Our inspection crews check quay walls, ships' hulls and dams, and now call divers whenever something must be picked up. We want a tethered underwater inspection vehicle (ROV) with cameras and a gripper.

1. Volume: 25 a year.
2. Depth: 300 m in sea water. It also works in fresh water. Temperatures: -5 to 40 °C.
3. Transport with the gripper shut: within 1,000 x 450 x 530 mm, and at most 36 kg for two people.
4. At rest in sea water it floats just light, and level within 2°. Crews must be able to retrim it for fresh water.
5. It holds against a 1 m/s current from ahead, climbs at 0.5 m/s and moves sideways at 0.3 m/s.
6. The front camera looks from straight up to straight down. A second camera looks aft. White light both ways, ultraviolet light ahead that can shine alone, and laser marks for judging size.
7. The gripper turns through at least 240°, opens at least 80 mm, lifts 2 kg and keeps its hold without power.
8. It carries our scanning sonar and positioning beacon (each 56 mm across, 74 mm high, two M4 threads in the base) and our multibeam sonar (62 x 106 x 38 mm).
9. Supply: our surface unit gives 400 V DC and 1,500 W through a tether with a supply pair, a data pair and earth. The tether's bridle has two shackles with 8 mm pins and may pull 500 N.
10. One crane point on top, for twice the vehicle's weight.
11. Thrusters and lamps unplug without opening a pressure housing.
12. If the link is lost, all drives stop within 1 s.

The maker has a general machine and sheet-metal shop, with routing, printing and electronics assembly, and outside suppliers for casting, moulding, welding, gears and coatings.

# The design

## What 300 metres and a crane hook ask for

Sea pressure at 300 m is 1,025 x 9.81 x 300 = 3.0 MPa. It loads every dry housing and pushes every sealed shaft inwards. In air the hook sees 2 x 32 kg x 9.81 = 628 N.

For speed I take a drag coefficient of 1.2 on the full outline. Ahead at 1 m/s that gives 0.5 x 1,025 x 1.2 x 0.138 m² = 85 N. Climbing at 0.5 m/s takes about 40 N, and moving sideways at 0.3 m/s about 13 N.

## Seven thrusters inside 450 mm

Four thrusters set at 45° could do all the horizontal work. But a pod 244 long with a 110 duct covers about 215 mm of width at that angle. Two abreast take 430 of the 450 allowed, which leaves 10 mm a side for wall and clearance. So four push ahead, the upper two pointing 5° nose up, two lift on the centreline and one pushes sideways. Unequal thrust yaws the vehicle. The upper pair has left-handed propellers, so its torque cancels that of the lower pair.

I estimate 40 N from each thruster: 160 N ahead and 80 N up.

## No shaft through the thruster's wall

A sealed shaft would be simpler, but seven seals would run at 3,000 rpm under 3 MPa, and any leak would drown a motor. A magnet coupling turns the propeller through a closed titanium cup instead. The cup's wall is 1 mm thick, with a hoop stress of 3.0 x 13.5/1 = 41 MPa. The coupling slips at 1.2 N m, above the motor's 0.9 N m peak, so it passes all that the motor gives.

The wet propeller runs on PPS bushes over a zirconia sleeve. The tail cone clamps the sleeve, so the wearing pieces change without opening the pod.

## Two slim hulls beside the vertical jets

One large electronics tube would lie on the centreline, over the vertical thrusters. Two tubes of 82.55 mm at 107 mm either side leave about 10 mm to the ducts. Their 4.8 mm aluminium wall carries 3.0 x 41.3/4.8 = 26 MPa. Beside the port holes, where spot faces leave 3.8 mm, it may see about 100 MPa, still well below yield. The long floats above stand 110 mm apart, as wide as the ducts, so the jets pass between them.

The starboard hull holds the 400 to 48 V converter and the motor controllers. The port hull holds the control board, video computer and modem. Aluminium saddles lead the converters' heat into the rear caps, and bent wings on the power tray press heat gaskets on the tube's wall.

## A frame that helps to float

Aluminium plate 4 mm thick weighs about as much as 12 mm polypropylene, but sinks with nearly 7 kg per square metre, where polypropylene floats. So the sides are 12 mm PP and the cross members 15 mm PP, screwed into their edges. Fourteen painted foam floats fill the free corners, with most of their volume high up. I estimate the centre of buoyancy 29 mm above the centre of mass, and the vehicle about 2 N light.

Six stainless plates of 125 g hang low on the sides, abreast of both centres. Taken off in pairs, they retrim the vehicle for fresh water without tipping it.

The fingertips hang 14 mm below the frame with the jaws shut, and 56 mm with them open. Without feet the vehicle could stand only at a bench's edge, where a snagged tether could pull it off onto someone's feet. So four turned PP feet, screwed under the floor and its rear bar, hold the frame 60 mm above the ground. That clears the jaws at any opening and any turn of the wrist. The price is that on level bottom the shut tips hang 46 mm too high for a flat find. They stand 335 mm ahead of the front feet, so the vehicle must dip its nose by 8° to reach it. That takes 9 x sin 8° = 1.3 N m, and the vertical thrusters, 220 mm apart, can give 40 x 0.22 = 8.8 N m.

## Lifting through the bulkheads

The bail's feet screw to the side plates. Two stays also tie it to 12.7 mm aluminium bars that run through the hull clamps. If the bars take everything, each sees 314 N between supports 220 mm apart: 17.2 N m over 190 mm³, at the stay's screw hole, is 90 MPa, well below yield. The tether's bridle has two steel-bushed eyes in the stern plate, so the connector bears no pull.

## Camera heads

The front head turns ±90° between the nose floats. The sea pushes its 16 mm sealed shaft with 3.02 x 201 mm² = 607 N. A double-row angular contact bearing rated at 3.2 kN takes this, and a sliding hexagon hub keeps it out of the gearhead. The sonar hangs 71 mm below the axis and asks 0.40 x 9.81 x 0.071 = 0.28 N m in air. The gearmotor gives 2 N m.

The window is 18 mm acrylic. It presses on its ledge with 9.4 kN over 1,150 mm², which is 8 MPa. Four lasers stand in a square of 98 mm.

The rear camera could have a second sealed drive. A micro servo inside a fixed clear tube needs only static seals, so I use that.

## A gripper on the port side plate

On the centreline the arm would hang from a floor bar 41 mm wide. Beside the port plate, its rail takes six screws spread over 170 mm. The price is a load 141 mm off centre.

The roll drive repeats the tilt's gearmotor and thrust bearing. Its 20 mm seal brings 948 N. A load held 50 mm off the axis needs 1 N m of the 2 available.

The jaws are drawn shut by a self-locking M6 screw, so they hold without power. At 0.5 N m and 20% efficiency the screw pulls 2π x 0.5 x 0.2/0.001 = 630 N. Each jaw then presses 315 x 17/75 = 71 N at 75 mm from its pivot. With friction of 0.2 on both sides that holds 28 N, and 2 kg weighs 20 N. At depth the sea adds 340 N on the rod towards shut, which leaves 290 N for opening.

## Making 25 vehicles and 175 thrusters

Nothing here repays a mould. Plates and foam are routed, housings turned, flat steel laser-cut, and ducts and propellers printed. Pieces are shaped for this: flat plates with holes square to their faces or edges, and round housings with seal and bearing seats cut in one chucking. Motors, couplings, bearings, seals, penetrators, connectors, cameras and converters are bought.

## Leads that a hand can reach

Each hull has three plugs in front, where a hand reaches them. The five ports at the rear are out of reach, so their leads are potted in and plug at the far end, either at the unit or in a clipped in-line socket near an opening. Slack loops round the tilt pivot and the wrist's spindle let both turn.

## Building and opening it

Thrusters, lamps, cameras, gripper and hulls are built on the bench. The frame grows from the floor: lower thrusters, bulkheads, sides, feet, upper thrusters, stern, gripper and camera head. Then come hulls, floats and bail, and the wet leads last. For service a tray draws out aft with its cap, and after 60 mm its loom connectors stand clear of the tube.

## Check against the brief

1. Volume: no piece needs a dedicated mould, but the hours to print 175 ducts and propellers must be worked out.
2. Depth and temperature: to be tested. The pieces to watch are the acrylic lamp caps and rear tube, at about 17 MPa, and the 4.5 mm acetal end wall of the tilt drive, at about 19. I estimate the main converter's mount 35 K above the water, so it must be rated for 75 °C. The foam's grade is still to be chosen, for 3.0 MPa.
3. Size and mass: met, at 877 x 395 x 518 mm with the jaws shut, within 1,000 x 450 x 530, and 32 kg of 36.
4. Float and trim: to be tested in a tank. I estimate within 1° of level. Fresh water costs 7.7 N and the six plates give back 6.5, which leaves it 0.8 N light; a shortfall needs more foam.
5. Speeds: to be tested. Estimated thrust exceeds the vehicle's drag in each direction. Ahead, 75 N is left for the tether's drag, which must be worked out. The seven thrusters and the rest together could ask more than 1,500 W, so the controller shares out thrust. The heel float stands 5 mm into the lower jets' edge.
6. Cameras and lights: met but for the view straight down. Both cameras tilt ±90°, five white lamps shine ahead and two aft, and the ultraviolet lamp has its own switch. When the front camera looks straight down, the floor's front bar and its lamp stand in the rear half of the picture. Both must move aft before release.
7. Gripper: turning met, at 270° against 240°. Opening met, at 90 mm against 80. Hold without power met: below 50% efficiency the screw can't run back. Holding 2 kg is to be tested, and so is taking a flat find off the bottom with the nose dipped. Carrying it level is missed: 20 N at 0.52 m ahead of the centre of mass is 10 N m, and stability gives at most 9. With the vertical thrusters helping, I expect it to fly some 20° nose down. The load's 141 mm offset also heels it by 10 to 15° to port. Question to the buyer before release: may a 2 kg find come up at these angles? If not, the arm and the vertical thrusters must be laid out anew, probably in a longer frame. The model has no such layout yet.
8. Sonars: sizes met. The buyer must confirm the screw spacings drawn, 18 mm on deck and 36 mm on the multibeam. The multibeam's lead has no plug of its own, so changing it means opening the camera head.
9. Supply and tether: tether met, as all 500 N on one eye is 2.4 MPa in the plate, which yields at about 25. Supply open: with its 45 W loss the converter can draw 1,545 W, so the controller's limit must drop to 1,455 W less the tether's loss.
10. Crane point: to be proof-loaded. The bail stands 39 mm ahead of the centre of mass, so the vehicle hangs stern down by several degrees.
11. Unplugging: met, as all seven thrusters and eight lamps have outside plugs.
12. Lost link: to be tested. The controller is set to stop the drives after half a second.

design.py (build123d, millimetres) builds the pieces and their assembly, and ends with product, the parts list, where each made piece names the folder of its shop programs. Its other words: bodies: what moves as one, the first standing still; joins: how the copies of a body hold; joints: a tree, each at 0 in the pose drawn; loops: pins that close a linkage; couples: gears, screws, belts and cables; cables: drawn only; order: each copy with the way it comes from, and how far; show: about six seconds of the product at work; along: threaded on before the wire is fixed; yearly: how many are made in a year; spec: the ratings, loads, sizes and flows of such a product; drives: what moves each axis; tools: tool points with their payload; balances: it walks, flies, swims or balances. Part 1 of 6:

FILE: design.py
"""RB-600 inspection ROV with a two-function gripper. X forward from the stern, Y to port, Z up from the side plates' lower edge."""
import math
from functools import cache

from build123d import *


# Standards
PITCH = {2: 0.4, 3: 0.5, 4: 0.7, 5: 0.8, 6: 1, 8: 1.25}  # ISO coarse threads
FINE = 1  # pitch of the M10 ports and screwed housings
CLEARANCE = {2: 2.4, 2.9: 3.3, 3: 3.4, 4: 4.5, 5: 5.5}  # ISO 273, medium
SINK = 2.24  # ISO 10642 head, times the thread
GROOVE = {1.5: (1.25, 2), 2: (1.5, 2.65), 2.5: (2, 3.15)}  # O-ring cord: depth from the bore, width
PLAY = 0.1  # taken off every spigot
RELIEF = 1.2  # a mouth is this much wider than its seat, so that the O-ring passes the screw holes untouched
EDGE_BREAK = 0.3  # on turned edges that a hand meets
RUN_OUT = 2  # plain length at the end of a fine thread
PORT, MINI_PORT, PORT_THREAD, PORT_FACE = 10, 6, 10, (17, 5)  # M10 x 1 and M6 penetrators, and the spot face for a seal
BEARING_BORE, BEARING_D, BEARING_W, BEARING_SEAT = 15, 28, 7, 15.01  # 6902 on a k5 seat
THRUST_BEARING_W = 10  # 3902, double-row angular contact: it bears the sea's pressure on a sealed shaft
BUSH, BUSH_SEAT, PIVOT_BUSH, PIVOT_SEAT, BUSH_L = (10, 12, 18), 11.97, (8, 10, 15), 9.97, 10  # flanged polymer bushes: bore, outside, flange
KEYWAY = {2: (1.2, 1), 4: (2.5, 1.8)}  # DIN 6885, by the key's width: depth in the shaft and in the hub
BARREL_D, BARREL_L, BARREL_PAST = 7, 12, 2  # M4 barrel nut; the screw's hole goes this far past it
ANODE_D, ANODE_T, SMALL_ANODE = 14, 3, (8, 4)  # zinc washers, each on a screw that holds nothing else
ANODE_WELL, ANODE_THREAD = ANODE_D + 0.5, 7.5
SIDES = (-1, 1)  # starboard, port

# Frame
SWIM_Z = 60  # the frame stands this high on its feet, which keeps the jaws off the ground at any opening and turn
LENGTH, WIDTH, HEIGHT = 667, 395, 350
YELLOW_T, BLACK_T, SIDE_EDGE, BLACK_EDGE, RAIL_EDGE, FINGER_EDGE = 12, 15, 5, 4, 3, 2
INNER = WIDTH / 2 - YELLOW_T
STERN_FOOT, STERN_RAKE, NOSE_START, NOSE_BAND, WINDOW_R = 39, 5, 538, 41, 10
NOSE_R = ((HEIGHT / 2) ** 2 + (LENGTH - NOSE_START) ** 2) / (2 * (LENGTH - NOSE_START))
WINDOWS = [[(52, 310), (60, 210), (213, 210), (205, 310)], [(68, 131), (76, 41), (229, 41), (221, 131)],
           [(245, 310), (268, 50), (413, 50), (435, 310)], [(475, 310), (469, 235), (519, 235), (525, 310)]]
NOSE_WINDOWS = [[(549, 235), (660, 235), (660, 330), (557, 330)], [(461, 131), (453, 41), (660, 41), (660, 131)]]
FLOOR_Z, STERN_Z, FLOAT_SCREW_Z = 11.5, 199, 330
FLOOR_TOP = FLOOR_Z + BLACK_T / 2
GROUND_FOOT, GROUND_FOOT_Y = (24, SWIM_Z + FLOOR_TOP - BLACK_T, 20), (140, 165)  # across, long, grip of its screw; rear and front feet
ROW_PITCH = 20
HOLE_ROWS = [(24, 340, 4), (93, FLOAT_SCREW_Z, 4), (203, FLOAT_SCREW_Z, 4), (303, FLOAT_SCREW_Z, 7), (473, FLOAT_SCREW_Z, 4),
             (50, FLOOR_Z, 25), (32, STERN_Z, 2), (68, STERN_Z, 3), (236, 69, 2), (236, 30, 2)]  # first x, z, count
TRIM_ROW = (290, 36, 13, 7)  # first x, z, count, pitch
SPARE_HOLES = [(152, 158), (180, 158), (208, 158)]
BULKHEAD_X, BULKHEAD_SCREW_Z = (233.5, 453.5), (143, 217, 300)
BULKHEAD_BOTTOM, BULKHEAD_DECK, BULKHEAD_TOP, LEG_W = 135, 276, 308, 38
FLOOR_BARS, FLOOR_RAILS, FLOOR_TONGUE, FLOOR_TAB = ((55, 100), (222, 262), (499, 540)), (62, 108), (440, 24), (588, -125, -68)
FLOOR_SCREW_X, STERN_SCREW_X = ((70, 90), (230, 250, 510, 530)), (32, 52, 108)
FRAME_THREAD = 15  # depth tapped in the plates' edges
EYE_AT, EYE_BORE, EYE_D, EYE_SEAT = (24, 67), 10, 14, 13.97  # the tether grip's bridle is shackled to two bushed eyes, beside the rear camera

# Floats, bail and deck units
FLOAT_X, FLOAT_Y, FLOAT_T, FLOAT_EDGE = (11, 495), 55, 50, 10
NOSE_FLOAT = [(497, 196), (652, 196), (652, 231), (606, 306), (531, HEIGHT), (497, HEIGHT)]
NOSE_FLOAT_Y, NOSE_NOTCH_R, NOSE_NOTCH_DEPTH = 75, 27.5, 31
NOSE_FLOAT_T = INNER - NOSE_FLOAT_Y
TRIM_POCKET = ((570, 635), (205, 232), 55)  # in the port nose float, behind the side plate: it levels the vehicle
LONG_FLOAT_SCREW_X, NOSE_FLOAT_SCREW_X, BAIL_SCREW_X = (93, 203, 403, 473), (513, 533), (303, 323, 343, 363)
INSERT_D, INSERT_L = 8, 8
DEPTH_SENSOR_L = 37
ROD_D, ROD_BEND, HOOP_HOLE = 6.35, 10, 6.6
BAIL_X, BAIL_TOP, BAIL_LOW, BAIL_TIE_Z, BAIL_END_X, BAIL_SLOPE = 350, 458, 354, 365, 320, 47
FOOT_X, FOOT_Z, FOOT_T = (296, 372), (322, 358), 4.76
LIFT_Y, LIFT_Z, LIFT_D, LIFT_EAR, STAY_W = 114, 316, 12.7, 12, 10  # bars that tie the bail's corners to the hull clamps
DECK_AT, DECK_D, DECK_SUNK = {-1: (131, -140), 1: (492, 140)}, 56, 20
DECK_SCREWS, DECK_LEAD, CABLE_WAY = [(15, -9), (15, 9)], (2, -19), 20
PLUG_WAY_AT, PLUG_WAY_D = (-4, -14), 26  # passes the plug on a deck unit's lead
DECK_HEAD = (49, 67, 74)
TRIM_FLOAT, TRIM_FLOAT_X, TRIM_EDGE = (172, 90, 36), (108, 328), 5  # they lift the stern and the gripper's side
STERN_FLOAT, STERN_FLOAT_T, STERN_FLOAT_SCREW = [(24, 48), (43, 70), (118, 70), (156, 99), (222, 99), (222, 57), (135, 57), (109, 26)], 58, (80, 35)
KEEL_X, KEEL_T = (28, 69), 60  # at its top
HEEL_X, HEEL_Y, HEEL_T, HEEL_SCREW_Y = (39, 146), 126, 29, 90  # it sits astride the floor bar, under the lower thrusters' jets
LEAD_REBATE = ((122, 198), (74, 108), 7)  # in the stern float's arms, under the hulls' rear rows
BLOCK, BLOCK_INSERTS, BLOCK_Z = (105, 65, 30), (10, 13), (202, 143.5)  # bolted to the bulkheads; the inserts lie so far from one face and from the middle
SKID_FLOAT = [(104, 4), (220, 4), (220, 20.5), (270, 20.5), (270, 41), (136, 41), (136, 24), (104, 24)]  # over the floor's cross bar, and under a rear lamp's plug
SKID_T, SKID_SCREWS = 56, [(236, 30), (256, 30)]
WEIGHT, WEIGHT_Z, WEIGHT_HOLES, WEIGHT_COUNT = (76, 44, 4.76), 27, (0, 6), 3  # on each side, on these holes of the trim row, abreast of the centre of buoyancy
HOOP_R, HOOP_BACK, HOOP_REACH, HOOP_LEG, HOOP_TOP = 31, 9, 32, 86, {-1: 403, 1: 409}

# Thruster, along its axis from the nose
POD_D, POD_SWELL, POD_BORE, POD_SEAT, POD_FROM, POD_TO, POD_SPIGOT, POD_MOUTH = 48, 50, 40.4, 42, 26, 168, 20, 10
GLAND_Z, GLAND_R, NOSE_SCREW_Z, NOSE_SEAL_Z, POD_BLEND = 15, 21, 32, 39, (40, 56)
CUP_FROM = POD_TO - POD_SPIGOT
CUP_SEAL_Z, DUCT_SCREW_Z, CUP_D, CUP_BORE = 151, 162, 27, 25
MOTOR_D, MOTOR_L, MOTOR_SHAFT, MOTOR_PILOT, MOTOR_CIRCLE = 40, 82, 6, 10, 17
PLATE_D, PLATE_T, PLATE_WEB, PLATE_SCREW_Z, PLATE_THREAD = 29, 8, 4.5, 4, 30  # motor plates; those of the gearmotors are M30 x 1
CUP_NECK, MOTOR_Z, PLATE_GRIP = 36, CUP_FROM - PLATE_T, PLATE_T - RUN_OUT
CARRIER_Z, CARRIER_D, MAGNET_Z, MAGNET_L = 152, 14, 174, 25
INNER_MAGNET_D, OUTER_MAGNET = 24, (28, 37)
BUSH_Z, END_PLAY, AXLE_D = (207, 227), 0.5, 8
SLEEVE_Z, THRUST_WASHER = (BUSH_Z[0] - 1 - END_PLAY, BUSH_Z[1] + 1 + END_PLAY), (18, 1.5)  # the bushes run on a ceramic sleeve between two ceramic washers
AXLE_FACE, CONE_NUT_Z, CONE_NUT, CONE_NUT_SEAT = SLEEVE_Z[0] - THRUST_WASHER[1], SLEEVE_Z[1] + THRUST_WASHER[1], (11, 8), 10.9
PROP_D, BLADES, HUB_D, HUB_Z, BLADE_Z, PROP_PITCH = 95, 6, 46, (172, 218), 200, 75
BLADE_ROWS = [(20, 19, 3.2, 0), (30, 26, 2.6, 2), (40, 32, 2, 3), (45, 31, 1.8, 2), (48, 26, 1.6, 1)]  # radius, chord, thickness, sweep
LEFT_HANDED = (2, 3)  # the upper pair turns against the lower one, so that their torque doesn't heel the vehicle
DUCT_D, DUCT_BORE, DUCT_Z, DUCT_SEAM, COLLAR_D, STRUT_T, STRUT_ANGLES = 110, 97.5, (175, 232), (187, 188), 55, 7, (0, 140, 220)
THRUSTER_L, CONE_SEAT, CONE_SLOT = 244, CONE_NUT_Z + CONE_NUT[1], (3.2, 4)
GUARD_H, GUARD_CIRCLE, GRILLE_T, GRILLE_HUB, SPOKES = 5, 104, 1.52, (39, 43), 6
STAND_CLIP = (44, 18)  # tapped through, for the clip of the thruster's plug
STAND_AT, STAND_REACH, STAND_SCREW, BAND_AT, BAND_W, BAND_T, SLOT_AT = 90, 58, 28, 14, 9, 0.6, 32
RIB_W, RIB_GAP = 2, 1  # a rib on each side of each band
RIB_Z = sorted(STAND_AT + a * BAND_AT + b * (BAND_W / 2 + RIB_GAP + RIB_W / 2) for a in SIDES for b in SIDES)
LOWER_NOSE, LOWER_Y, UPPER_AT, UPPER_TILT = 405, 84, (168, 149.5), 5
VERTICAL_NOSE, LATERAL_NOSE, LATERAL_STAND_AT = 53, (318, -147, 161), 76
LATERAL_FOOT, LATERAL_SCREW_Y, LATERAL_NUT = (-29, 33), (-6, 24), 10.5

# Electronics hulls, along their axis from the tube's rear end
HULL_X, HULL_Y, HULL_Z, HULL_L, HULL_D, HULL_BORE = 58, 107, 258, 404, 82.55, 73
HULL_SEAT, HULL_SPIGOT, HULL_MOUTH, HULL_SEAL_Z, HULL_SCREW_Z, HULL_FLANGE, HULL_POCKET = 74, 26, 17.5, 20, 14, (80, 6), 46
HULL_PORT_R, REAR_PORTS, FRONT_PORTS = 40.3, [34 + 21 * i for i in range(5)], [314 + 21 * i for i in range(3)]
CAP_PORT_R, VENT_R, CAP_SCREW_SUNK, CLAMP_SPAN, CLAMP_TOP = 13.5, 26, 0.4, 50, 29
REAR_SCREW_ANGLES = {-1: (190, 290), 1: (350, 250)}  # one outboard and one below, where a key reaches it on the built vehicle
HULL_ANODE_R, SOCKET_THREAD, SOCKET_HEX, SOCKET_NOSE, PLUG_D = 30, 7, 6, (12, 16), 20
MINI_NOSE, MINI_PITCH, LAMP_HEX, SMALL_PLUG = (8, 6), 0.75, 5, (12, 15)  # connectors of the lamps, the lasers and the depth sensor
POTTED_L, LINE_SOCKET = 12, (16, 26)  # no hand reaches the rear rows: their leads are potted in, and end in sockets that lie in the open
CLIP, CLIP_RISE, CLIP_AT, CLIP_THREAD = (20, 12, 14), 11, -5, 8  # a socket's clip: across, long, mouth; it grips so far behind the socket's origin
TRAY_T, TRAY_W, TRAY_NECK, TRAY_END, TRAY_FLANGE, TRAY_SCREWS = 2.28, 60, 58, 390, 23, [(-24.5, -14), (24.5, -14)]
WING_Z, WING_H, WING_BEND, HEAT_GASKET = (78, 358), 11, 105, (10, 3.2)  # the power tray's edges are bent up to face the bore
BOARD_W, BOARD_L, BOARD_R, BOARD_T, BOARD_Z, BOARD_RISE = 56, 140, 2, 1.6, 295, 6
BOARD_HOLES = [(x * (BOARD_L / 2 - 4.5), y * (BOARD_W / 2 - 4.5)) for x in SIDES for y in SIDES]
POWER_INLET, POWER_OUTLETS = (-53.6, 0), [(-34 + 25 * i, s * 6) for s in SIDES for i in range(4)]  # in the middle, where the hull is highest
CONTROL_PLUGS = {"inlet": (63, 0), **{name: (x, 22.5) for name, x in (("leak probe", -33), ("depth sensor", -20), ("tilt", -2), ("roll", 19), ("grip", 40), ("modem", 55))},
                 **{name: (x, -22.5) for name, x in (("bus", -53), ("commands", -39.5), ("servo", -27.5), ("lasers", -16.5), ("sonars", -2), ("video computer", 15),
                                                     ("head lamps", 28), ("rear lamps", 39), ("front lamps", 52))}, "uv lamps": (63, -14.5)}
CONVERTER, SMALL_CONVERTER, COMPUTER, MODEM, CONTROLLER = (36, 111, 10), (37, 58, 13), (56, 85, 17), (40, 60, 12), (24, 45, 9)
CONVERTER_Z, SMALL_CONVERTER_Z, COMPUTER_Z, UNIT_SCREW = 94, 57, 143, 22
RJ45, USB, SIGNAL_PLUG = (11.7, 8, 21), (15, 7.5, 25), (8, 4.5, 6)  # what stands out of the jack: width, height, length
RJ45_AT, USB_AT, SIGNAL_AT = [(0, 0), (18, 0)], [(-18, s * 4.2) for s in SIDES], [(x * 23.5, y * 4) for x in SIDES for y in SIDES]  # on the computer's end faces
SADDLE_R, SADDLE_Y, SADDLE_TO, SADDLE_WEB = 34.1, 19, 192, 5
SADDLE_EAR, SADDLE_SCREW = ((21.5, 31.5), 5, 8), (26.5, 10)  # across, lower edge, thickness
POWER_WINDOWS, CONTROL_WINDOWS, TRAY_WINDOW = [(50, 62), (207, 219)], [(50, 62), (83, 101), (200, 222)], 46  # from, to; width
EARTH_AT, LEAK_PROBE = (25, 70), (6, 12, 3)
LOOM_X, LOOM_LOW, LOOM_Z = (13, 21.5), -26, (32, 48)  # the connectors between tube and tray
CONTROLLER_AT = [(x, z) for z in (100, 176, 258, 335) for x in (-18, 18)][:7]

# Front camera head, along its line of sight from the tilt axis
TILT_X, TILT_Z, HEAD_DIP = 552, 206, 5
CAMERA_D, CAMERA_BORE, CAMERA_FROM, CAMERA_TO, CAMERA_BACK = 70, 58, -44, 64, -67
CAMERA_SEAT, CAMERA_SPIGOT, CAMERA_MOUTH, CAMERA_SEAL_Z, CAMERA_SCREW_Z, CAMERA_PORT_Z = 59, 18, 9.5, -32, -38, -52
PANE_D, BEZEL_D, BEZEL_Z, BEZEL_EYE, CAMERA_FLAT = 63, 74, (54, 71), 50, 34
PANE_T, PANE_SEAL_Z, LEDGE_D, LEDGE_T = 18, 11, 48, 6  # at 300 m the pane bears 9 MPa in bending and 8 on its ledge
TERMINAL_D, TERMINAL_H, CAMERA_FLOOR, LAMP_SCREW_Y = 20, 12, -60, 37
CRADLE_D, CRADLE_Z, CRADLE_PAD, HUB_SCREW, PINCH_Y, SLIT = 77, (-18, -4, 12), 44, 15, 46, 3.5
FRAME_D, FRAME_Z, LASER_R, LASER_D, LASER_HEAD, LASER_Z = 80, (21, 53), 69, 18, 30, (13.5, 30, 56)
LASER_PLUG_L = 11.5
FRAME_SCREW_Z, SONAR_SCREW_X, HEAD_LAMP_Y = 40, 18, 61
SONAR_W, SONAR_H, SONAR_Z, SPACER_ARCH = 62, 38, (-42, 64), (22, 6)
SONAR_TOP = -FRAME_D / 2 - YELLOW_T

# Tilt drive, along Y
TILT_D, TILT_HUB_TO, TILT_FROM, TILT_TO, TILT_FLANGE = 46, 79, 80, 166, 54
TILT_SEAL, TILT_SEAL_TO, TILT_BEARING_Y, TILT_SEAT, TILT_SPIGOT, TILT_END_D = 16, 96, 101, 34, 10, 12
TILT_SEAL_Y, TILT_ANODE_Y, HUB_SET_Y, TILT_SHAFT_FROM, TILT_KEY = (88, 92), 88.5, 68, 56, (4, 16)
TILT_PLATE_Y = TILT_BEARING_Y + THRUST_BEARING_W + PLATE_T
JOURNAL_D, JOURNAL_L, TILT_LAND, HUB_SPIGOT = 14, 6, 15.75, (20, 2)  # bearing and bush carry the shaft, so that its land runs free
TILT_SCREWS, TILT_SPARE = [(x * 12, z * 18) for x in SIDES for z in SIDES], [(x * 19, z * 12) for x in SIDES for z in SIDES]
GEARMOTOR_D, GEARMOTOR_L, GEARMOTOR_SHAFT, MOTOR_KEY = 24, 50, 21, (2, 10)
DRIVE_HUB, DRIVE_SOCKET, DRIVE_PILOT = (9.525, 12), (9.625, 14), (9.5, 15.5)  # across flats and length: the hub slides in its socket, so that no thrust reaches the gearhead
PIVOT_Y, PIVOT_SCREW_Z, PIVOT_BOLT = -88.5, (147, 183), (8, 60)

# Rear camera, along Y from the centreline
REAR_X, REAR_Z, REAR_D, REAR_BORE, REAR_Y, REAR_SEAL_Y = 62, 272, 100, 80, (26, 38, 52), 30
REAR_PORT, REAR_SCREWS, REAR_FOOT_X = -24, [(10, -12), (10, 12)], (62, 86)
SERVO, SERVO_OFFSET, SERVO_LUGS, SERVO_TOP, SPLINE_D = (22, 12, 15), 5.5, 28, 22, 5
REAR_CAMERA_D, REAR_CAMERA_NOSE, REAR_CRADLE_D = 32, 36, 42

# Lamps, along their beam from the back
LAMP_D, LAMP_L, LAMP_BODY, LAMP_SCREW_Z, LAMP_SEAMS, POST_H = 30, 34, 16, 12, [(3.5, 5), (7.5, 9)], 10
LAMP_SEAT, LAMP_THREAD, LAMP_SEAL_Z, LED_Z, LAMP_ANODE_R = 24, 22, 17.5, 26.5, 10
SIDE_LAMP_X, SIDE_LAMP_HOLES, LOW_SIDE_LAMP_Z, UV_D = 643, (162, 189), 141, 34
UV_BACK, JUNCTION_BOX = 38, (50, 26, 16)
UV_Y, UV_Z = -166, sum(SIDE_LAMP_HOLES) / 2
TOP_LAMP_X, FLOOR_LAMP_X, REAR_LAMP_X, REAR_LAMP_Y = 456, 527, 86, 160

# Gripper, along its axis from the jaws' pivots
ARM_AT, ARM_DIP = (752, 141, 19), 5
ARM_D, WRIST_D, ARM_TUBE, ARM_CAP, WRIST_Z, WRIST_RINGS = 40, 36, (-338, -160), 12, (-122, -109, -30), (-92, -72)
WRIST_RING = (38, 3)  # across, wide
ARM_SEAT, ARM_THREAD, ARM_SPIGOT = 37, 36, (8, 18)
ROLL_SEAL, ROLL_SEAL_Z, ROLL_BEARING_Z, SPACER_L, ROLL_WIRE_Z = 20, (-135, -129), -139, 22, -182
CIRCLIP_Z = ROLL_BEARING_Z - THRUST_BEARING_W - SPACER_L - BEARING_W
ROLL_NECK, ROLL_PLATE_Z = 34, CIRCLIP_Z - SPACER_L - PLATE_T
SPINDLE_END = ROLL_PLATE_Z + PLATE_T
WRIST_SEAT, WRIST_THREAD, WRIST_FLOOR, WRIST_WAY, HEAD_TAIL = 32, 30, -116, (11.8, -126), -50
WIRE_WAY, WIRE_GROOVE, KEY_PIN, HOOK_HOLE = (5, -146), (4.8, 1.4), (4, 14), (4.2, 2.5)
SCREW_DRIVE, SCREW_NOSE, LEAD_SCREW = (22, 62), 16, 6
PUSH_D, PUSH_Z, PUSH_SEAL_Z = 12, (-42, -19, 6), (-30, -25)
ROD_CLEAR, OVER_TRAVEL = 1.5, 0.6  # with the jaws shut the rod stands this far off its drive, and can draw them this much further
JAW_ANODE_Z, ARM_ANODE_R = -20.5, 14
PIVOT, PIN_D, LUG_R, HEAD_FACE, FINGER_X, FINGER_SCREWS = 17, 6, 6.5, -7, 17.5, (17, 31, 45)
LEVER_T, LEVER_W, JAW_PLAY, JAW_OPEN, PIN_SEAT, LUG_SPAN = 2.28, 12, 0.3, 32, PIN_D - 0.03, 24
STROKE = PIVOT * math.tan(math.radians(JAW_OPEN))
FINGER = [(9, 0.5, "R4"), (107, 0.5, "R14"), (117.5, -23, "R2.5"), (125, -20.5, "R2.5"), (120, -1, "R20"), (105, 11, "R25"),
          (61, 11.5, "R15"), (50, 22.5, "R4"), (9, 22.5, "R3")]
TEETH, TOOTH_FROM, TOOTH_PITCH, TOOTH_D = 10, 50, 5, 3.5
ARM_CLAMP_Z, ARM_CLAMP_R, ARM_CLAMP_SCREW, ARM_CLAMP_NUT, ARM_CLAMP_EDGE, ARM_PINCH_X = (-285, -130.5), 25, 17, 7.5, 2, -28
RAIL_SCREWS = [(424, 63), (444, 63), (422, 30), (442, 30)]
RAIL_NOSE_SCREWS = [(562, 24), (592, 49.5)]  # they bear the arm when its fingertips strike the ground
RAIL_FACE = INNER - BLACK_T - ARM_AT[1]


# Places. A spot is a location whose Z points out of the face that it lies on.

def spot(at, way, across=None):
    return Plane(origin=at, x_dir=across, z_dir=way).location


def forward(at, dip=0):
    """Z forward, X to port, Y up."""
    return Pos(*at) * Rot(0, dip, 0) * spot((0, 0, 0), (1, 0, 0), (0, 1, 0))


def around(d, z, angles):
    return [Rot(0, 0, a) * spot((d / 2, 0, z), (1, 0, 0), (0, 1, 0)) for a in angles]


def on_face(z, way, points):
    return [spot((x, y, z), (0, 0, way), (1, 0, 0)) for x, y in points]


def on_circle(d, angles):
    return [(d / 2 * math.cos(math.radians(a)), d / 2 * math.sin(math.radians(a))) for a in angles]


def on_side(side, points):
    return [spot((x, side * WIDTH / 2, z), (0, side, 0)) for x, z in points]


def sunk(spots, depth):
    return [s * Pos(0, 0, -depth) for s in spots]


def within(place, spots):
    return [place.inverse() * s for s in spots]


def each(places, spots):
    return [p * s for p in places for s in spots]


def mouth(seat, z, way, length):
    """Corners of a bore that starts at z, is relieved for this length and then closes in to its seat."""
    return [(seat + RELIEF, z, "C0.5"), (seat + RELIEF, z + way * length), (seat, z + way * (length + 1.5))]


def spigot_in(seat, z, way, length):
    """Corners of the spigot that fills such a mouth."""
    return [(seat + RELIEF - PLAY, z), (seat + RELIEF - PLAY, z + way * (length - 0.5)), (seat - PLAY, z + way * (length + 0.5))]


def seal_at(z, cord):
    return Pos(0, 0, z + GROOVE[cord][1] / 2)


def stand_at(thruster, along, foot):
    """X from the pod's axis to the stand's foot, Y along the pod."""
    axis = Plane(thruster)
    return spot(axis.origin + axis.z_dir * along, Vector(foot).cross(axis.z_dir), foot)


FLIP, AFLOAT = Rot(180, 0, 0), Pos(0, 0, SWIM_Z)
SIDE_PLATE = {s: Pos(0, s * (INNER + YELLOW_T / 2), 0) * Plane.XZ.location for s in SIDES}
BULKHEAD = [forward((x, 0, 0)) for x in BULKHEAD_X]
FLOOR, STERN = Pos(0, 0, FLOOR_Z), Pos(0, 0, STERN_Z)
LONG_FLOAT = Pos(0, 0, HEIGHT - FLOAT_T / 2)
NOSE_FLOAT_AT = {s: Pos(0, s * (INNER - NOSE_FLOAT_T / 2), 0) * Plane.XZ.location for s in SIDES}
DECK = {s: Pos(*DECK_AT[s], HEIGHT - DECK_SUNK) * Rot(0, 0, 90 + 90 * s) for s in SIDES}
HOOP = {s: Pos(DECK_AT[s][0] - HOOP_BACK, DECK_AT[s][1], HOOP_TOP[s] - ROD_D / 2) for s in SIDES}
BAIL_FOOT = {s: Pos(0, s * (INNER - FOOT_T / 2), 0) * Plane.XZ.location for s in SIDES}
LIFT_BARS = [forward((BULKHEAD_X[0] - BLACK_T / 2, s * LIFT_Y, LIFT_Z)) for s in SIDES]
STAYS = [Pos(BAIL_X, s * (LIFT_Y - LIFT_D / 2 - FOOT_T / 2), 0) * Plane.XZ.location for s in SIDES]
STAY_SCREWS = {s: spot((BAIL_X, s * (LIFT_Y - LIFT_D / 2 - FOOT_T), LIFT_Z), (0, -s, 0)) for s in SIDES}
TRIM_FLOATS = [Pos(x, INNER - TRIM_FLOAT[2] / 2, HEIGHT - FLOAT_T - TRIM_FLOAT[1] / 2) * Plane.XZ.location for x in TRIM_FLOAT_X]
EYES = on_face(STERN_Z + BLACK_T / 2, 1, [(EYE_AT[0], s * EYE_AT[1]) for s in SIDES])
STERN_FLOAT_AT = Pos(0, 0, STERN_Z - (BLACK_T + STERN_FLOAT_T) / 2)
STERN_FLOAT_TAPS = on_face(STERN_Z - BLACK_T / 2, -1, [(STERN_FLOAT_SCREW[0], s * STERN_FLOAT_SCREW[1]) for s in SIDES])
STERN_FLOAT_FEET = sunk(STERN_FLOAT_TAPS, DECK_SUNK - FLOAT_T)
KEEL_TOP = STERN_Z - BLACK_T / 2 - STERN_FLOAT_T
BLOCKS = [spot((BULKHEAD_X[front] - way * BLACK_T / 2, side * (INNER - BLOCK[1] / 2), BLOCK_Z[front]), (0, 0, -way), (-way, 0, 0))
          for front, side, way in ((0, -1, 1), (0, 1, 1), (1, -1, -1))]  # X away from the bulkhead
BLOCK_FEET = [spot((0, s * BLOCK_INSERTS[1], 0), (-1, 0, 0)) for s in SIDES]
SKID_AT = {s: Pos(0, s * (INNER - SKID_T / 2), 0) * Plane.XZ.location for s in SIDES}
HEEL_TOP = FLOOR_TOP - BLACK_T + HEEL_T
HEEL_AT = Pos(0, 0, HEEL_TOP - HEEL_T / 2)
WEIGHT_POINTS = [(TRIM_ROW[0] + i * TRIM_ROW[3], TRIM_ROW[1]) for i in WEIGHT_HOLES]
WEIGHT_X = sum(x for x, z in WEIGHT_POINTS) / 2
WEIGHTS = [Pos(WEIGHT_X, s * (INNER - (i + 0.5) * WEIGHT[2]) + WEIGHT[2] / 2, WEIGHT_Z) * Plane.XZ.location for s in SIDES for i in range(WEIGHT_COUNT)]

THRUSTER_NAMES = ["lower starboard", "lower port", "upper starboard", "upper port", "vertical rear", "vertical front", "lateral"]
THRUSTERS = [
    *[spot((LOWER_NOSE, s * LOWER_Y, FLOOR_TOP + STAND_REACH), (-1, 0, 0), (0, -s, -1)) for s in SIDES],
    *[Pos(UPPER_AT[0], s * (INNER - STAND_REACH), UPPER_AT[1]) * Rot(0, -UPPER_TILT, 0) * spot((STAND_AT, 0, 0), (-1, 0, 0), (0, 0, -1)) for s in SIDES],
    *[spot((x - BLACK_T / 2 - STAND_REACH, 0, VERTICAL_NOSE), (0, 0, 1), (way, 0, 0)) for x, way in zip(BULKHEAD_X, (1, -1))],
    spot(LATERAL_NOSE, (0, 1, 0), (1, 0, 0))]
VERTICALS = THRUSTERS[4:6]
STANDS = [stand_at(t, STAND_AT, foot) for t, foot in zip(THRUSTERS, [(0, 0, -1), (0, 0, -1), (0, -1, 0), (0, 1, 0), (1, 0, 0), (1, 0, 0)])]
LATERAL_STAND = stand_at(THRUSTERS[6], LATERAL_STAND_AT, (1, 0, 0))
LATERAL_REACH = BULKHEAD_X[1] - BLACK_T / 2 - LATERAL_NOSE[0]
STAND_FEET = [spot((STAND_REACH, y * STAND_SCREW, 0), (1, 0, 0)) for y in SIDES]
LATERAL_FEET = [spot((LATERAL_REACH, y, 0), (1, 0, 0)) for y in LATERAL_SCREW_Y]
NOSE_GLAND = around(2 * GLAND_R, GLAND_Z, [0])
NOSE_SCREWS = around(POD_SWELL, NOSE_SCREW_Z, (130, 310))
DUCT_SCREWS = around(COLLAR_D, DUCT_SCREW_Z, (70, 180, 290))
GUARD_POINTS = on_circle(GUARD_CIRCLE, (0, 120, 240))
MOTOR_POINTS = on_circle(MOTOR_CIRCLE, (45, 225, 135, 315))
CARRIER_SET = around(CARRIER_D + 4, CARRIER_Z + 7, [0])


def plate_screws(d, z=0):
    return around(d, z + PLATE_SCREW_Z, (90, 270))


HULLS = [forward((HULL_X, s * HULL_Y, HULL_Z)) for s in SIDES]
FRONT_CAPS = [h * Pos(0, 0, HULL_L) * Rot(0, 0, 90 * s) * FLIP for h, s in zip(HULLS, SIDES)]
FRONT_CAP_SCREWS = sunk(around(HULL_D, HULL_SCREW_Z, (10, 190)), CAP_SCREW_SUNK)
HULL_REAR_SCREWS = {s: sunk(around(HULL_D, HULL_SCREW_Z, REAR_SCREW_ANGLES[s]), CAP_SCREW_SUNK) for s in SIDES}
HULL_ANODE = on_face(-HULL_FLANGE[1], -1, [(0, -HULL_ANODE_R)])
SADDLE_FEET = on_face(HULL_SPIGOT, 1, [(s * SADDLE_SCREW[0], SADDLE_SCREW[1]) for s in SIDES])
CAP_PORTS = on_face(-HULL_FLANGE[1], -1, on_circle(2 * CAP_PORT_R, (90, 210, 330)))
VENT = on_face(-HULL_FLANGE[1], -1, [(0, -VENT_R)])
HULL_CLAMPS = [forward((x, s * HULL_Y, HULL_Z)) * Rot(0, 90 - 90 * s, 0) for x in BULKHEAD_X for s in SIDES]
CLAMP_SCREWS = [spot((s * CLAMP_SPAN, CLAMP_TOP, 0), (0, 1, 0)) for s in SIDES]
BOARD = spot((0, BOARD_RISE - TRAY_T, BOARD_Z), (0, 1, 0), (0, 0, 1))
STANDOFFS = [BOARD * Pos(x, y, -BOARD_RISE) for x, y in BOARD_HOLES]


HULL_PORTS = [spot((0, -HULL_PORT_R, z), (0, -1, 0), (-1, 0, 0)) for z in REAR_PORTS + FRONT_PORTS]
# The clips in which the potted leads are plugged, each within a hand's reach of a window or of the open underside; X points to the plug
SCREWED_CLIPS = {
    **{THRUSTER_NAMES[i]: STANDS[i] * spot((*STAND_CLIP, way * YELLOW_T / 2), (0, 0, way), (0, -1, 0)) for i, way in enumerate((1, -1, 1, -1))},
    "link": spot((36, -16, STERN_Z + BLACK_T / 2), (0, 0, 1), (0, 1, 0)), "scanning sonar": spot((36, -INNER, 244), (0, 1, 0), (0, 0, 1))}
BONDED_CLIPS = {"vertical rear": spot((133, -26, HEEL_TOP), (0, 0, 1), (1, 0, 0)), "beacon": spot((373, INNER - TRIM_FLOAT[2] / 2, HEIGHT - FLOAT_T - TRIM_FLOAT[1]), (0, 0, -1), (1, 0, 0))}
CLIPS = SCREWED_CLIPS | BONDED_CLIPS
LINE_JOINTS = {name: clip * spot((-CLIP_AT, 0, CLIP_RISE), (1, 0, 0)) for name, clip in CLIPS.items()}
CLIP_SEAT = on_face(CLIP_RISE - LINE_SOCKET[0] / 2, 1, [(0, 0)])


def on_tray(z, way=1, x=0):
    """On the tray's upper (1) or lower (-1) face, X along the hull."""
    return spot((x, 0 if way > 0 else -TRAY_T, z), (0, way, 0), (0, 0, 1))


def under_saddle(z):
    return spot((0, SADDLE_Y, z), (0, -1, 0), (0, 0, 1))


def unit_feet(span=UNIT_SCREW):
    return on_face(0, -1, [(s * span, 0) for s in SIDES])


UNITS = [HULLS[0] * under_saddle(CONVERTER_Z), HULLS[1] * under_saddle(SMALL_CONVERTER_Z), HULLS[1] * under_saddle(COMPUTER_Z)]
SADDLE_HOLES = each([under_saddle(CONVERTER_Z)], unit_feet(2 * UNIT_SCREW)) + each([under_saddle(z) for z in (SMALL_CONVERTER_Z, COMPUTER_Z)], unit_feet())
COMPUTER_ENDS = {way: UNITS[2] * spot((way * COMPUTER[1] / 2, 0, COMPUTER[2] / 2), (way, 0, 0), (0, 1, 0)) for way in SIDES}  # aft, forward
WING_AXIS = (TRAY_W / 2, TRAY_T)
WING_FACE = Pos(*WING_AXIS, sum(WING_Z) / 2) * around(4 * TRAY_T, 0, [WING_BEND - 90])[0] * Pos(WING_H / 2, 0)
WING_FACES = [WING_FACE, Pos(0, 0, sum(WING_Z)) * Rot(0, 180, 0) * WING_FACE]
LOOM_SOCKETS = [on_tray(sum(LOOM_Z) / 2, -1, s * sum(LOOM_X) / 2) for s in SIDES]
EARTH = HULLS[0] * on_tray(EARTH_AT[1], 1, EARTH_AT[0]) * Rot(0, 0, -135)
LEAK_PROBES = each(HULLS, [Pos(0, -TRAY_FLANGE - LEAK_PROBE[0], HULL_SPIGOT)])

HEAD = forward((TILT_X, 0, TILT_Z), HEAD_DIP)
TILT = spot((TILT_X, 0, TILT_Z), (0, 1, 0), (1, 0, 0))
TILT_TURNED = TILT * Rot(0, 0, 180 + HEAD_DIP)
TILT_PLATE = TILT * Pos(0, 0, TILT_PLATE_Y) * FLIP
TILT_ANODE = around(TILT_D - 2 * ANODE_T, TILT_ANODE_Y, [90])
TILT_KEY_SEAT = around(TILT_END_D - 2 * KEYWAY[TILT_KEY[0]][0], HUB_SET_Y, [0])[0]
MOTOR_KEY_SEAT = around(MOTOR_SHAFT - 2 * KEYWAY[MOTOR_KEY[0]][0], GEARMOTOR_SHAFT - DRIVE_HUB[1] / 2, [0])[0]
TILT_GLAND = around(TILT_FLANGE - 4, (TILT_TO + INNER) / 2, [90])
PIVOT_BRACKET = Pos(0, PIVOT_Y, 0) * Plane.XZ.location
PIVOT_EAR = spot((-CRADLE_PAD, 0, 0), (-1, 0, 0))
CAMERA_SCREWS = around(CAMERA_D, CAMERA_SCREW_Z, (20, 200))
LASER_BACK = on_face(LASER_Z[0], -1, [(0, 0)])
CAMERA_MINI_PORTS = around(2 * CAMERA_FLAT, CAMERA_PORT_Z, (45, 135, 225, 315, 90, 270))
CAMERA_PORT = around(CAMERA_D - 3, CAMERA_PORT_Z - 1, [180])
CAMERA_ANODE = around(CAMERA_D - 2 * ANODE_T, CAMERA_PORT_Z - 1, [0])
MODULE_Z = CAMERA_FROM + CAMERA_SPIGOT + TRAY_T
MODULE_PLATE_POINTS, MODULE_POINTS = [(s * 25, 0) for s in SIDES], [(s * 12, 0) for s in SIDES]
LASERS = [Rot(0, 0, a) * Pos(LASER_R, 0, 0) for a in (45, 135, 225, 315)]
LASER_SET = around(LASER_D + 9, (FRAME_Z[0] + LASER_Z[1]) / 2, [0])
FRAME_SETS = around(FRAME_D, FRAME_SCREW_Z, (0, 180))
HEAD_LAMP_SCREW = [spot((0, LAMP_SCREW_Y, FRAME_SCREW_Z), (0, -1, 0))]
SONAR_FEET = [spot((s * SONAR_SCREW_X, -FRAME_D / 2, FRAME_SCREW_Z), (0, -1, 0)) for s in SIDES]
SONAR_SPACER = spot((0, SONAR_TOP + YELLOW_T / 2, FRAME_SCREW_Z), (0, 1, 0), (1, 0, 0))
SONAR_NOSE = spot((0, SONAR_TOP - 1, SONAR_Z[1] - SONAR_W / 2), (0, -1, 0), (1, 0, 0))
CRADLE_PINCH = [spot((10, PINCH_Y, sum(CRADLE_Z[:2]) / 2), (1, 0, 0))]
HUB_SCREWS = on_face(CRADLE_PAD + 12, 1, [(0, s * HUB_SCREW) for s in SIDES])

REAR_CAPS = [spot((REAR_X, 0, REAR_Z), (0, s, 0), (1, 0, 0)) for s in SIDES]
REAR_SIGHT = spot((REAR_X, 0, REAR_Z), (-1, 0, 0), (0, 1, 0))
REAR_BRACKETS = [Pos(0, s * (REAR_Y[2] + YELLOW_T / 2), 0) * Plane.XZ.location for s in SIDES]
REAR_CAP_PORT = on_face(REAR_Y[2], 1, [(REAR_PORT, 0)])
REAR_SET = around(REAR_CRADLE_D, 0, [180])
SERVO_POINTS = [(SERVO_OFFSET + s * SERVO_LUGS / 2, 0) for s in SIDES]


def lamp_on(at, up, beam, rise=POST_H):
    """A lamp whose screw stands on a face at this point; its X points to that face."""
    return spot(Vector(at) + Vector(up) * (rise + LAMP_D / 2) - Vector(beam) * LAMP_SCREW_Z, beam, -Vector(up))


LAMP_NAMES = ["top", "floor", "port", "port rear", "starboard rear", "starboard", "camera"]
LAMPS = [lamp_on((TOP_LAMP_X, 0, BULKHEAD_DECK), (0, 0, 1), (1, 0, 0)),
         lamp_on((FLOOR_LAMP_X, 0, FLOOR_TOP), (0, 0, 1), (1, 0, 0)),
         lamp_on((SIDE_LAMP_X, INNER, SIDE_LAMP_HOLES[0]), (0, -1, 0), (1, 0, 0)),
         lamp_on((REAR_LAMP_X, REAR_LAMP_Y, FLOOR_TOP), (0, 0, 1), (-1, 0, 0)),
         lamp_on((REAR_LAMP_X, -REAR_LAMP_Y, FLOOR_TOP), (0, 0, 1), (-1, 0, 0), 0),
         lamp_on((SIDE_LAMP_X, -INNER, LOW_SIDE_LAMP_Z), (0, 1, 0), (1, 0, 0)),
         HEAD * lamp_on((0, HEAD_LAMP_Y - LAMP_D / 2, FRAME_SCREW_Z), (0, 1, 0), (0, 0, 1), 0)]
LAMP_FOOT = around(LAMP_D, LAMP_SCREW_Z, [0])[0]
LAMP_ANODE = on_face(0, -1, [(-LAMP_ANODE_R, 0)])
UV_LAMP = forward((SIDE_LAMP_X, UV_Y, UV_Z))
JUNCTION = spot((TILT_X, -INNER, TILT_Z - 26), (0, 1, 0), (1, 0, 0))
DEPTH_SENSOR = forward((BULKHEAD_X[0] + BLACK_T / 2, 0, 250))

ARM = forward(ARM_AT, ARM_DIP)
ROLL_PLATE = ARM * Pos(0, 0, ROLL_PLATE_Z)
ROLL_BEARINGS = [ARM * Pos(0, 0, z) for z in (ROLL_BEARING_Z - THRUST_BEARING_W, CIRCLIP_Z)]
ARM_CLAMPS = [ARM * Pos(0, 0, z) for z in ARM_CLAMP_Z]
ARM_CLAMP_FEET = [spot((RAIL_FACE, s * ARM_CLAMP_SCREW, 0), (1, 0, 0)) for s in SIDES]
ARM_PINCH = [spot((ARM_PINCH_X, 10, 0), (0, 1, 0))]
JAW_ANODE, ARM_ANODE = around(ARM_D - ANODE_T, JAW_ANODE_Z, [0]), on_face(ARM_TUBE[0] - ARM_CAP, -1, [(0, ARM_ANODE_R)])
KEY_SPOT = spot((RAIL_FACE, 0, 0), (1, 0, 0))
RAIL = ARM * spot((RAIL_FACE + BLACK_T / 2, 0, 0), (-1, 0, 0), (0, 0, 1))
FINGERS = [ARM * spot((x, 0, 0), (-up, 0, 0), (0, 0, 1)) for x, up in ((-FINGER_X, 1), (FINGER_X, 1), (0, -1))]
FINGER_POINTS = [(x, PIVOT) for x in FINGER_SCREWS]
FINGER_STACK = YELLOW_T + 2 * LEVER_T
PIN_SPAN = 2 * (FINGER_X + JAW_PLAY) + FINGER_STACK
JAW_PINS = [ARM * spot((0, y, 0), (1, 0, 0)) for y in (PIVOT, 0, -PIVOT)]

# Screws that join the frame, each at the middle of its head's face
FLOOR_BAR_SCREWS, FLOOR_SCREWS = ({s: on_side(s, [(x, FLOOR_Z) for x in row]) for s in SIDES} for row in FLOOR_SCREW_X)
STERN_SCREWS = {s: on_side(s, [(x, STERN_Z) for x in STERN_SCREW_X]) for s in SIDES}
BULKHEAD_SCREWS = [{s: on_side(s, [(x, z) for z in BULKHEAD_SCREW_Z]) for s in SIDES} for x in BULKHEAD_X]
LONG_FLOAT_SCREWS, NOSE_FLOAT_SCREWS, BAIL_SCREWS = ({s: on_side(s, [(x, FLOAT_SCREW_Z) for x in row]) for s in SIDES}
                                                     for row in (LONG_FLOAT_SCREW_X, NOSE_FLOAT_SCREW_X, BAIL_SCREW_X))
LEG_SCREWS = [on_face(FLOOR_TOP - BLACK_T, -1, [(x, s * 9) for s in SIDES]) for x in BULKHEAD_X]
STAND_SCREWS = [sunk(each([p], STAND_FEET), -t) for p, t in zip(STANDS, (BLACK_T, BLACK_T, YELLOW_T, YELLOW_T, BLACK_T, BLACK_T))]
LATERAL_SCREWS = sunk(each([LATERAL_STAND], LATERAL_FEET), -BLACK_T)
PIVOT_SCREWS = [spot((BULKHEAD_X[1] - BLACK_T / 2, PIVOT_Y, z), (-1, 0, 0)) for z in PIVOT_SCREW_Z]
REAR_FOOT_SCREWS = on_face(STERN_Z - BLACK_T / 2, -1, [(x, s * (REAR_Y[2] + YELLOW_T / 2)) for s in SIDES for x in REAR_FOOT_X])
RAIL_PLATE_SCREWS = on_side(1, RAIL_SCREWS + RAIL_NOSE_SCREWS)
RAIL_CLAMP_SCREWS = sunk(each(ARM_CLAMPS, ARM_CLAMP_FEET), -BLACK_T)
TILT_PLATE_SCREWS = on_side(1, [(TILT_X + x, TILT_Z + z) for x, z in TILT_SCREWS])
JUNCTION_SCREWS = on_side(-1, [(TILT_X + x, TILT_Z + z) for x, z in TILT_SCREWS if z < 0])
BLOCK_SCREWS = sunk(each(BLOCKS, BLOCK_FEET), -BLACK_T)
SKID_FLOAT_SCREWS = {s: on_side(s, SKID_SCREWS) for s in SIDES}
HEEL_SCREWS = on_face(FLOOR_TOP - BLACK_T, -1, [(sum(FLOOR_BARS[0]) / 2, s * HEEL_SCREW_Y) for s in SIDES])
GROUND_FEET = [on_face(FLOOR_TOP - BLACK_T, -1, [(sum(bar) / 2, s * y) for s in SIDES]) for bar, y in zip(FLOOR_BARS[::2], GROUND_FOOT_Y)]  # under the floor bar, under the floor
WEIGHT_SCREWS = {s: on_side(s, WEIGHT_POINTS) for s in SIDES}
UV_SCREWS = on_side(-1, [(SIDE_LAMP_X, z) for z in SIDE_LAMP_HOLES])
LAMP_SCREWS = [p * LAMP_FOOT * Pos(0, 0, t) for p, t in zip(LAMPS[1:6], (POST_H + BLACK_T, POST_H + YELLOW_T, POST_H + BLACK_T, BLACK_T, POST_H))]


# Features

def corner_treated(sketch, points):
    """Rounds ("R4") or chamfers ("C1") the corners that say so."""
    for x, y, how in (p for p in points if len(p) > 2):
        corner = sketch.vertices().sort_by_distance((x, y, 0))[0]
        (fillet if how[0] == "R" else chamfer)(corner, float(how[1:]))


def outline(points, plane=Plane.XY):
    with BuildSketch(plane) as shape:
        Polygon(*[p[:2] for p in points], align=None)
        corner_treated(shape, points)
    return shape.sketch


def half_section(points):
    """Corners as (diameter, z), to be revolved about Z."""
    return outline([(p[0] / 2, *p[1:]) for p in points], Plane.XZ)


def mirrored(points):
    """A half outline, completed across X = 0."""
    return [*points, *[(-p[0], *p[1:]) for p in reversed(points)]]


def rounded(points, r):
    return [(*p, f"R{r}") for p in points]


def pocket(x, y, z, r=5):
    """The floor of a pocket between two values on X and on Y."""
    return outline(rounded([(x[0], y[0]), (x[1], y[0]), (x[1], y[1]), (x[0], y[1])], r), Plane.XY.offset(z))


def ring(bore, d, z0, z1, mode=Mode.ADD):
    revolve(half_section([(bore, z0), (d, z0), (d, z1), (bore, z1)]), mode=mode)


def groove(seat, z, cord):
    depth, width = GROOVE[cord]
    ring(seat - 2 * depth, seat + 1, z, z + width, Mode.SUBTRACT)


def drilled(spots, d, depth):
    with Locations(*spots):
        Cylinder(d / 2, depth, align=(Align.CENTER, Align.CENTER, Align.MAX), mode=Mode.SUBTRACT)


def tapped(spots, size, depth, pitch=None):
    """A blind thread, with its core hole three pitches deeper."""
    pitch = pitch or PITCH[size]
    drilled(spots, size, depth)
    drilled(spots, size - pitch, depth + 3 * pitch)


def countersunk(spots, size, depth, deeper=0):
    drilled(spots, CLEARANCE[size], depth)
    with Locations(*sunk(spots, -deeper)):
        Cone(size / 2, SINK * size / 2 + deeper, (SINK - 1) * size / 2 + deeper, align=(Align.CENTER, Align.CENTER, Align.MAX), mode=Mode.SUBTRACT)


def barrel_seats(feet, depth, thickness):
    """In a plate about Z = 0: screw holes in its edge, and across each the hole for a barrel nut."""
    drilled(feet, CLEARANCE[4], depth + BARREL_D / 2 + BARREL_PAST)
    drilled(on_face(thickness / 2, 1, [tuple(s.position)[:2] for s in sunk(feet, depth)]), BARREL_D + PLAY, thickness)


def insert_holes(spots, size, depth):
    """For heat-set inserts."""
    drilled(spots, size + 1, depth)


def spot_faced(ports):
    drilled(sunk(ports, -PORT_FACE[1]), *PORT_FACE)

def anode_seat(spots):
    """A spot face, left bare, and the thread for an anode's screw."""
    drilled(sunk(spots, -ANODE_T), ANODE_WELL, ANODE_T)
    tapped(spots, 4, ANODE_THREAD)


def hexagon(flats, z0, z1, mode=Mode.ADD, turn=0):
    with BuildSketch(Plane.XY.offset(z0)) as shape:
        RegularPolygon(flats / 2, 6, major_radius=False, rotation=turn)
    extrude(shape.sketch, z1 - z0, dir=(0, 0, 1), mode=mode)


def key_seat(place, key):
    """The floor of a parallel key's seat, along the spot's Y."""
    with BuildSketch(place) as floor:
        SlotOverall(key[1], key[0], rotation=90)
    return floor.sketch


def keyway_reach(bore, key):
    return bore / 2 + KEYWAY[key[0]][1]


def keyway(bore, key, z0, z1):
    block((0, keyway_reach(bore, key)), (-key[0] / 2, key[0] / 2), (z0, z1), Mode.SUBTRACT)


def block(x, y, z, mode=Mode.ADD):
    """A box between two values on each axis."""
    with Locations((sum(x) / 2, sum(y) / 2, sum(z) / 2)):
        Box(abs(x[1] - x[0]), abs(y[1] - y[0]), abs(z[1] - z[0]), mode=mode)


def sheet(part, shape, thickness, edge=0):
    """A plate about Z = 0, its edges rounded on both faces."""
    extrude(shape, thickness / 2, dir=(0, 0, 1), both=True)
    if edge:
        fillet(part.edges().filter_by(Plane.XY), edge)


def both(screws):
    return screws[-1] + screws[1]


# Frame

@cache
def side_outline():
    rake, centre = math.tan(math.radians(STERN_RAKE)), (LENGTH - NOSE_R, HEIGHT / 2)
    with BuildSketch() as fore:
        for window in NOSE_WINDOWS:
            Polygon(*window, align=None)
        with Locations(centre):
            Circle(NOSE_R - NOSE_BAND, mode=Mode.INTERSECT)
        fillet([v for v in fore.vertices() if v.Y > 50 or v.X < centre[0]], WINDOW_R)
        fillet(fore.vertices().group_by(Axis.Y)[0].sort_by(Axis.X)[-1], WINDOW_R)
    with BuildSketch() as shape:
        with BuildLine():
            Polyline((NOSE_START, HEIGHT), (STERN_FOOT - HEIGHT * rake, HEIGHT), (STERN_FOOT, 0), (NOSE_START, 0))
            ThreePointArc((NOSE_START, 0), (LENGTH, HEIGHT / 2), (NOSE_START, HEIGHT))
        make_face()
        fillet(shape.vertices().sort_by(Axis.X)[:2], 15)
        add([fore.sketch, *[outline(rounded(w, WINDOW_R)) for w in WINDOWS]], mode=Mode.SUBTRACT)
    return shape.sketch


def side_screws(side):
    own = RAIL_PLATE_SCREWS + TILT_PLATE_SCREWS + [LAMP_SCREWS[1]] if side > 0 else JUNCTION_SCREWS + UV_SCREWS
    rows = (FLOOR_BAR_SCREWS, FLOOR_SCREWS, STERN_SCREWS, *BULKHEAD_SCREWS, LONG_FLOAT_SCREWS, NOSE_FLOAT_SCREWS, BAIL_SCREWS, SKID_FLOAT_SCREWS)
    return own + STAND_SCREWS[2 + (side > 0)] + [s for row in rows for s in row[side]]


def side_plate(side):
    screws = within(SIDE_PLATE[side], side_screws(side))
    x0, z0, count, pitch = TRIM_ROW
    large = [(x + i * ROW_PITCH, z) for x, z, n in HOLE_ROWS for i in range(n)] + RAIL_SCREWS + [(SIDE_LAMP_X, z) for z in SIDE_LAMP_HOLES]
    small = [(x0 + i * pitch, z0) for i in range(count)] + SPARE_HOLES + [UPPER_AT] + [(TILT_X + x, TILT_Z + z) for x, z in TILT_SCREWS + TILT_SPARE]
    with BuildPart() as plate:
        sheet(plate, side_outline(), YELLOW_T, SIDE_EDGE)
        countersunk(screws, 4, YELLOW_T)
        countersunk(within(SIDE_PLATE[side], WEIGHT_SCREWS[side]), 3, YELLOW_T)
        for points, size in ((large, 4), (small, 3)):
            free = [p for p in points if all(math.dist(p, tuple(s.position)[:2]) > 1 for s in screws)]
            drilled(on_face(YELLOW_T / 2, 1, free), CLEARANCE[size], YELLOW_T)
    return plate.part


def make_starboard_plate():
    with BuildPart() as plate:
        add(side_plate(-1))
        tapped(within(SIDE_PLATE[-1], [CLIPS["scanning sonar"]]), 3, CLIP_THREAD)
    return plate.part


def make_port_plate():
    return side_plate(1)


@cache
def floor_outline():
    (x0, x1), (x2, x3), (y0, y1), (tongue_x, tongue_y), (tab_x, tab_y0, tab_y1) = *FLOOR_BARS[1:], FLOOR_RAILS, FLOOR_TONGUE, FLOOR_TAB
    with BuildSketch() as shape:
        add(outline([(x0, -INNER), (x1, -INNER), (x1, -y1, "R20"), (x2, -y1, "R20"), (x2, -INNER), (x3, -INNER),
                     *rounded([(x3, tab_y0), (tab_x, tab_y0), (tab_x, tab_y1), (x3, tab_y1)], 8),
                     (x3, INNER), (x2, INNER), (x2, y1, "R20"), (x1, y1, "R20"), (x1, INNER), (x0, INNER)]))
        add(outline(rounded([(x1, -y0), (x2, -y0), (x2, -tongue_y), (tongue_x, -tongue_y), (tongue_x, tongue_y), (x2, tongue_y), (x2, y0), (x1, y0)], 8)), mode=Mode.SUBTRACT)
    return shape.sketch


def arm_relief():
    return pocket((FLOOR_BARS[2][0] - 6, FLOOR_BARS[2][1] + 6), (ARM_AT[1] - 14, ARM_AT[1] + 14), BLACK_T / 2 - 3)


def make_floor():
    with BuildPart() as floor:
        sheet(floor, floor_outline(), BLACK_T, BLACK_EDGE)
        extrude(arm_relief(), BLACK_T, dir=(0, 0, 1), mode=Mode.SUBTRACT)
        countersunk(within(FLOOR, [*LEG_SCREWS[0], *LEG_SCREWS[1], *STAND_SCREWS[0], *STAND_SCREWS[1], LAMP_SCREWS[0]]), 4, BLACK_T)
        tapped(within(FLOOR, sunk(both(FLOOR_SCREWS), YELLOW_T)), 4, FRAME_THREAD)
        tapped(within(FLOOR, GROUND_FEET[1]), 4, 11)
    return floor.part


def floor_bar_outline():
    x0, x1 = FLOOR_BARS[0]
    return outline([(x0, -INNER), (x1, -INNER), (x1, INNER), (x0, INNER)])
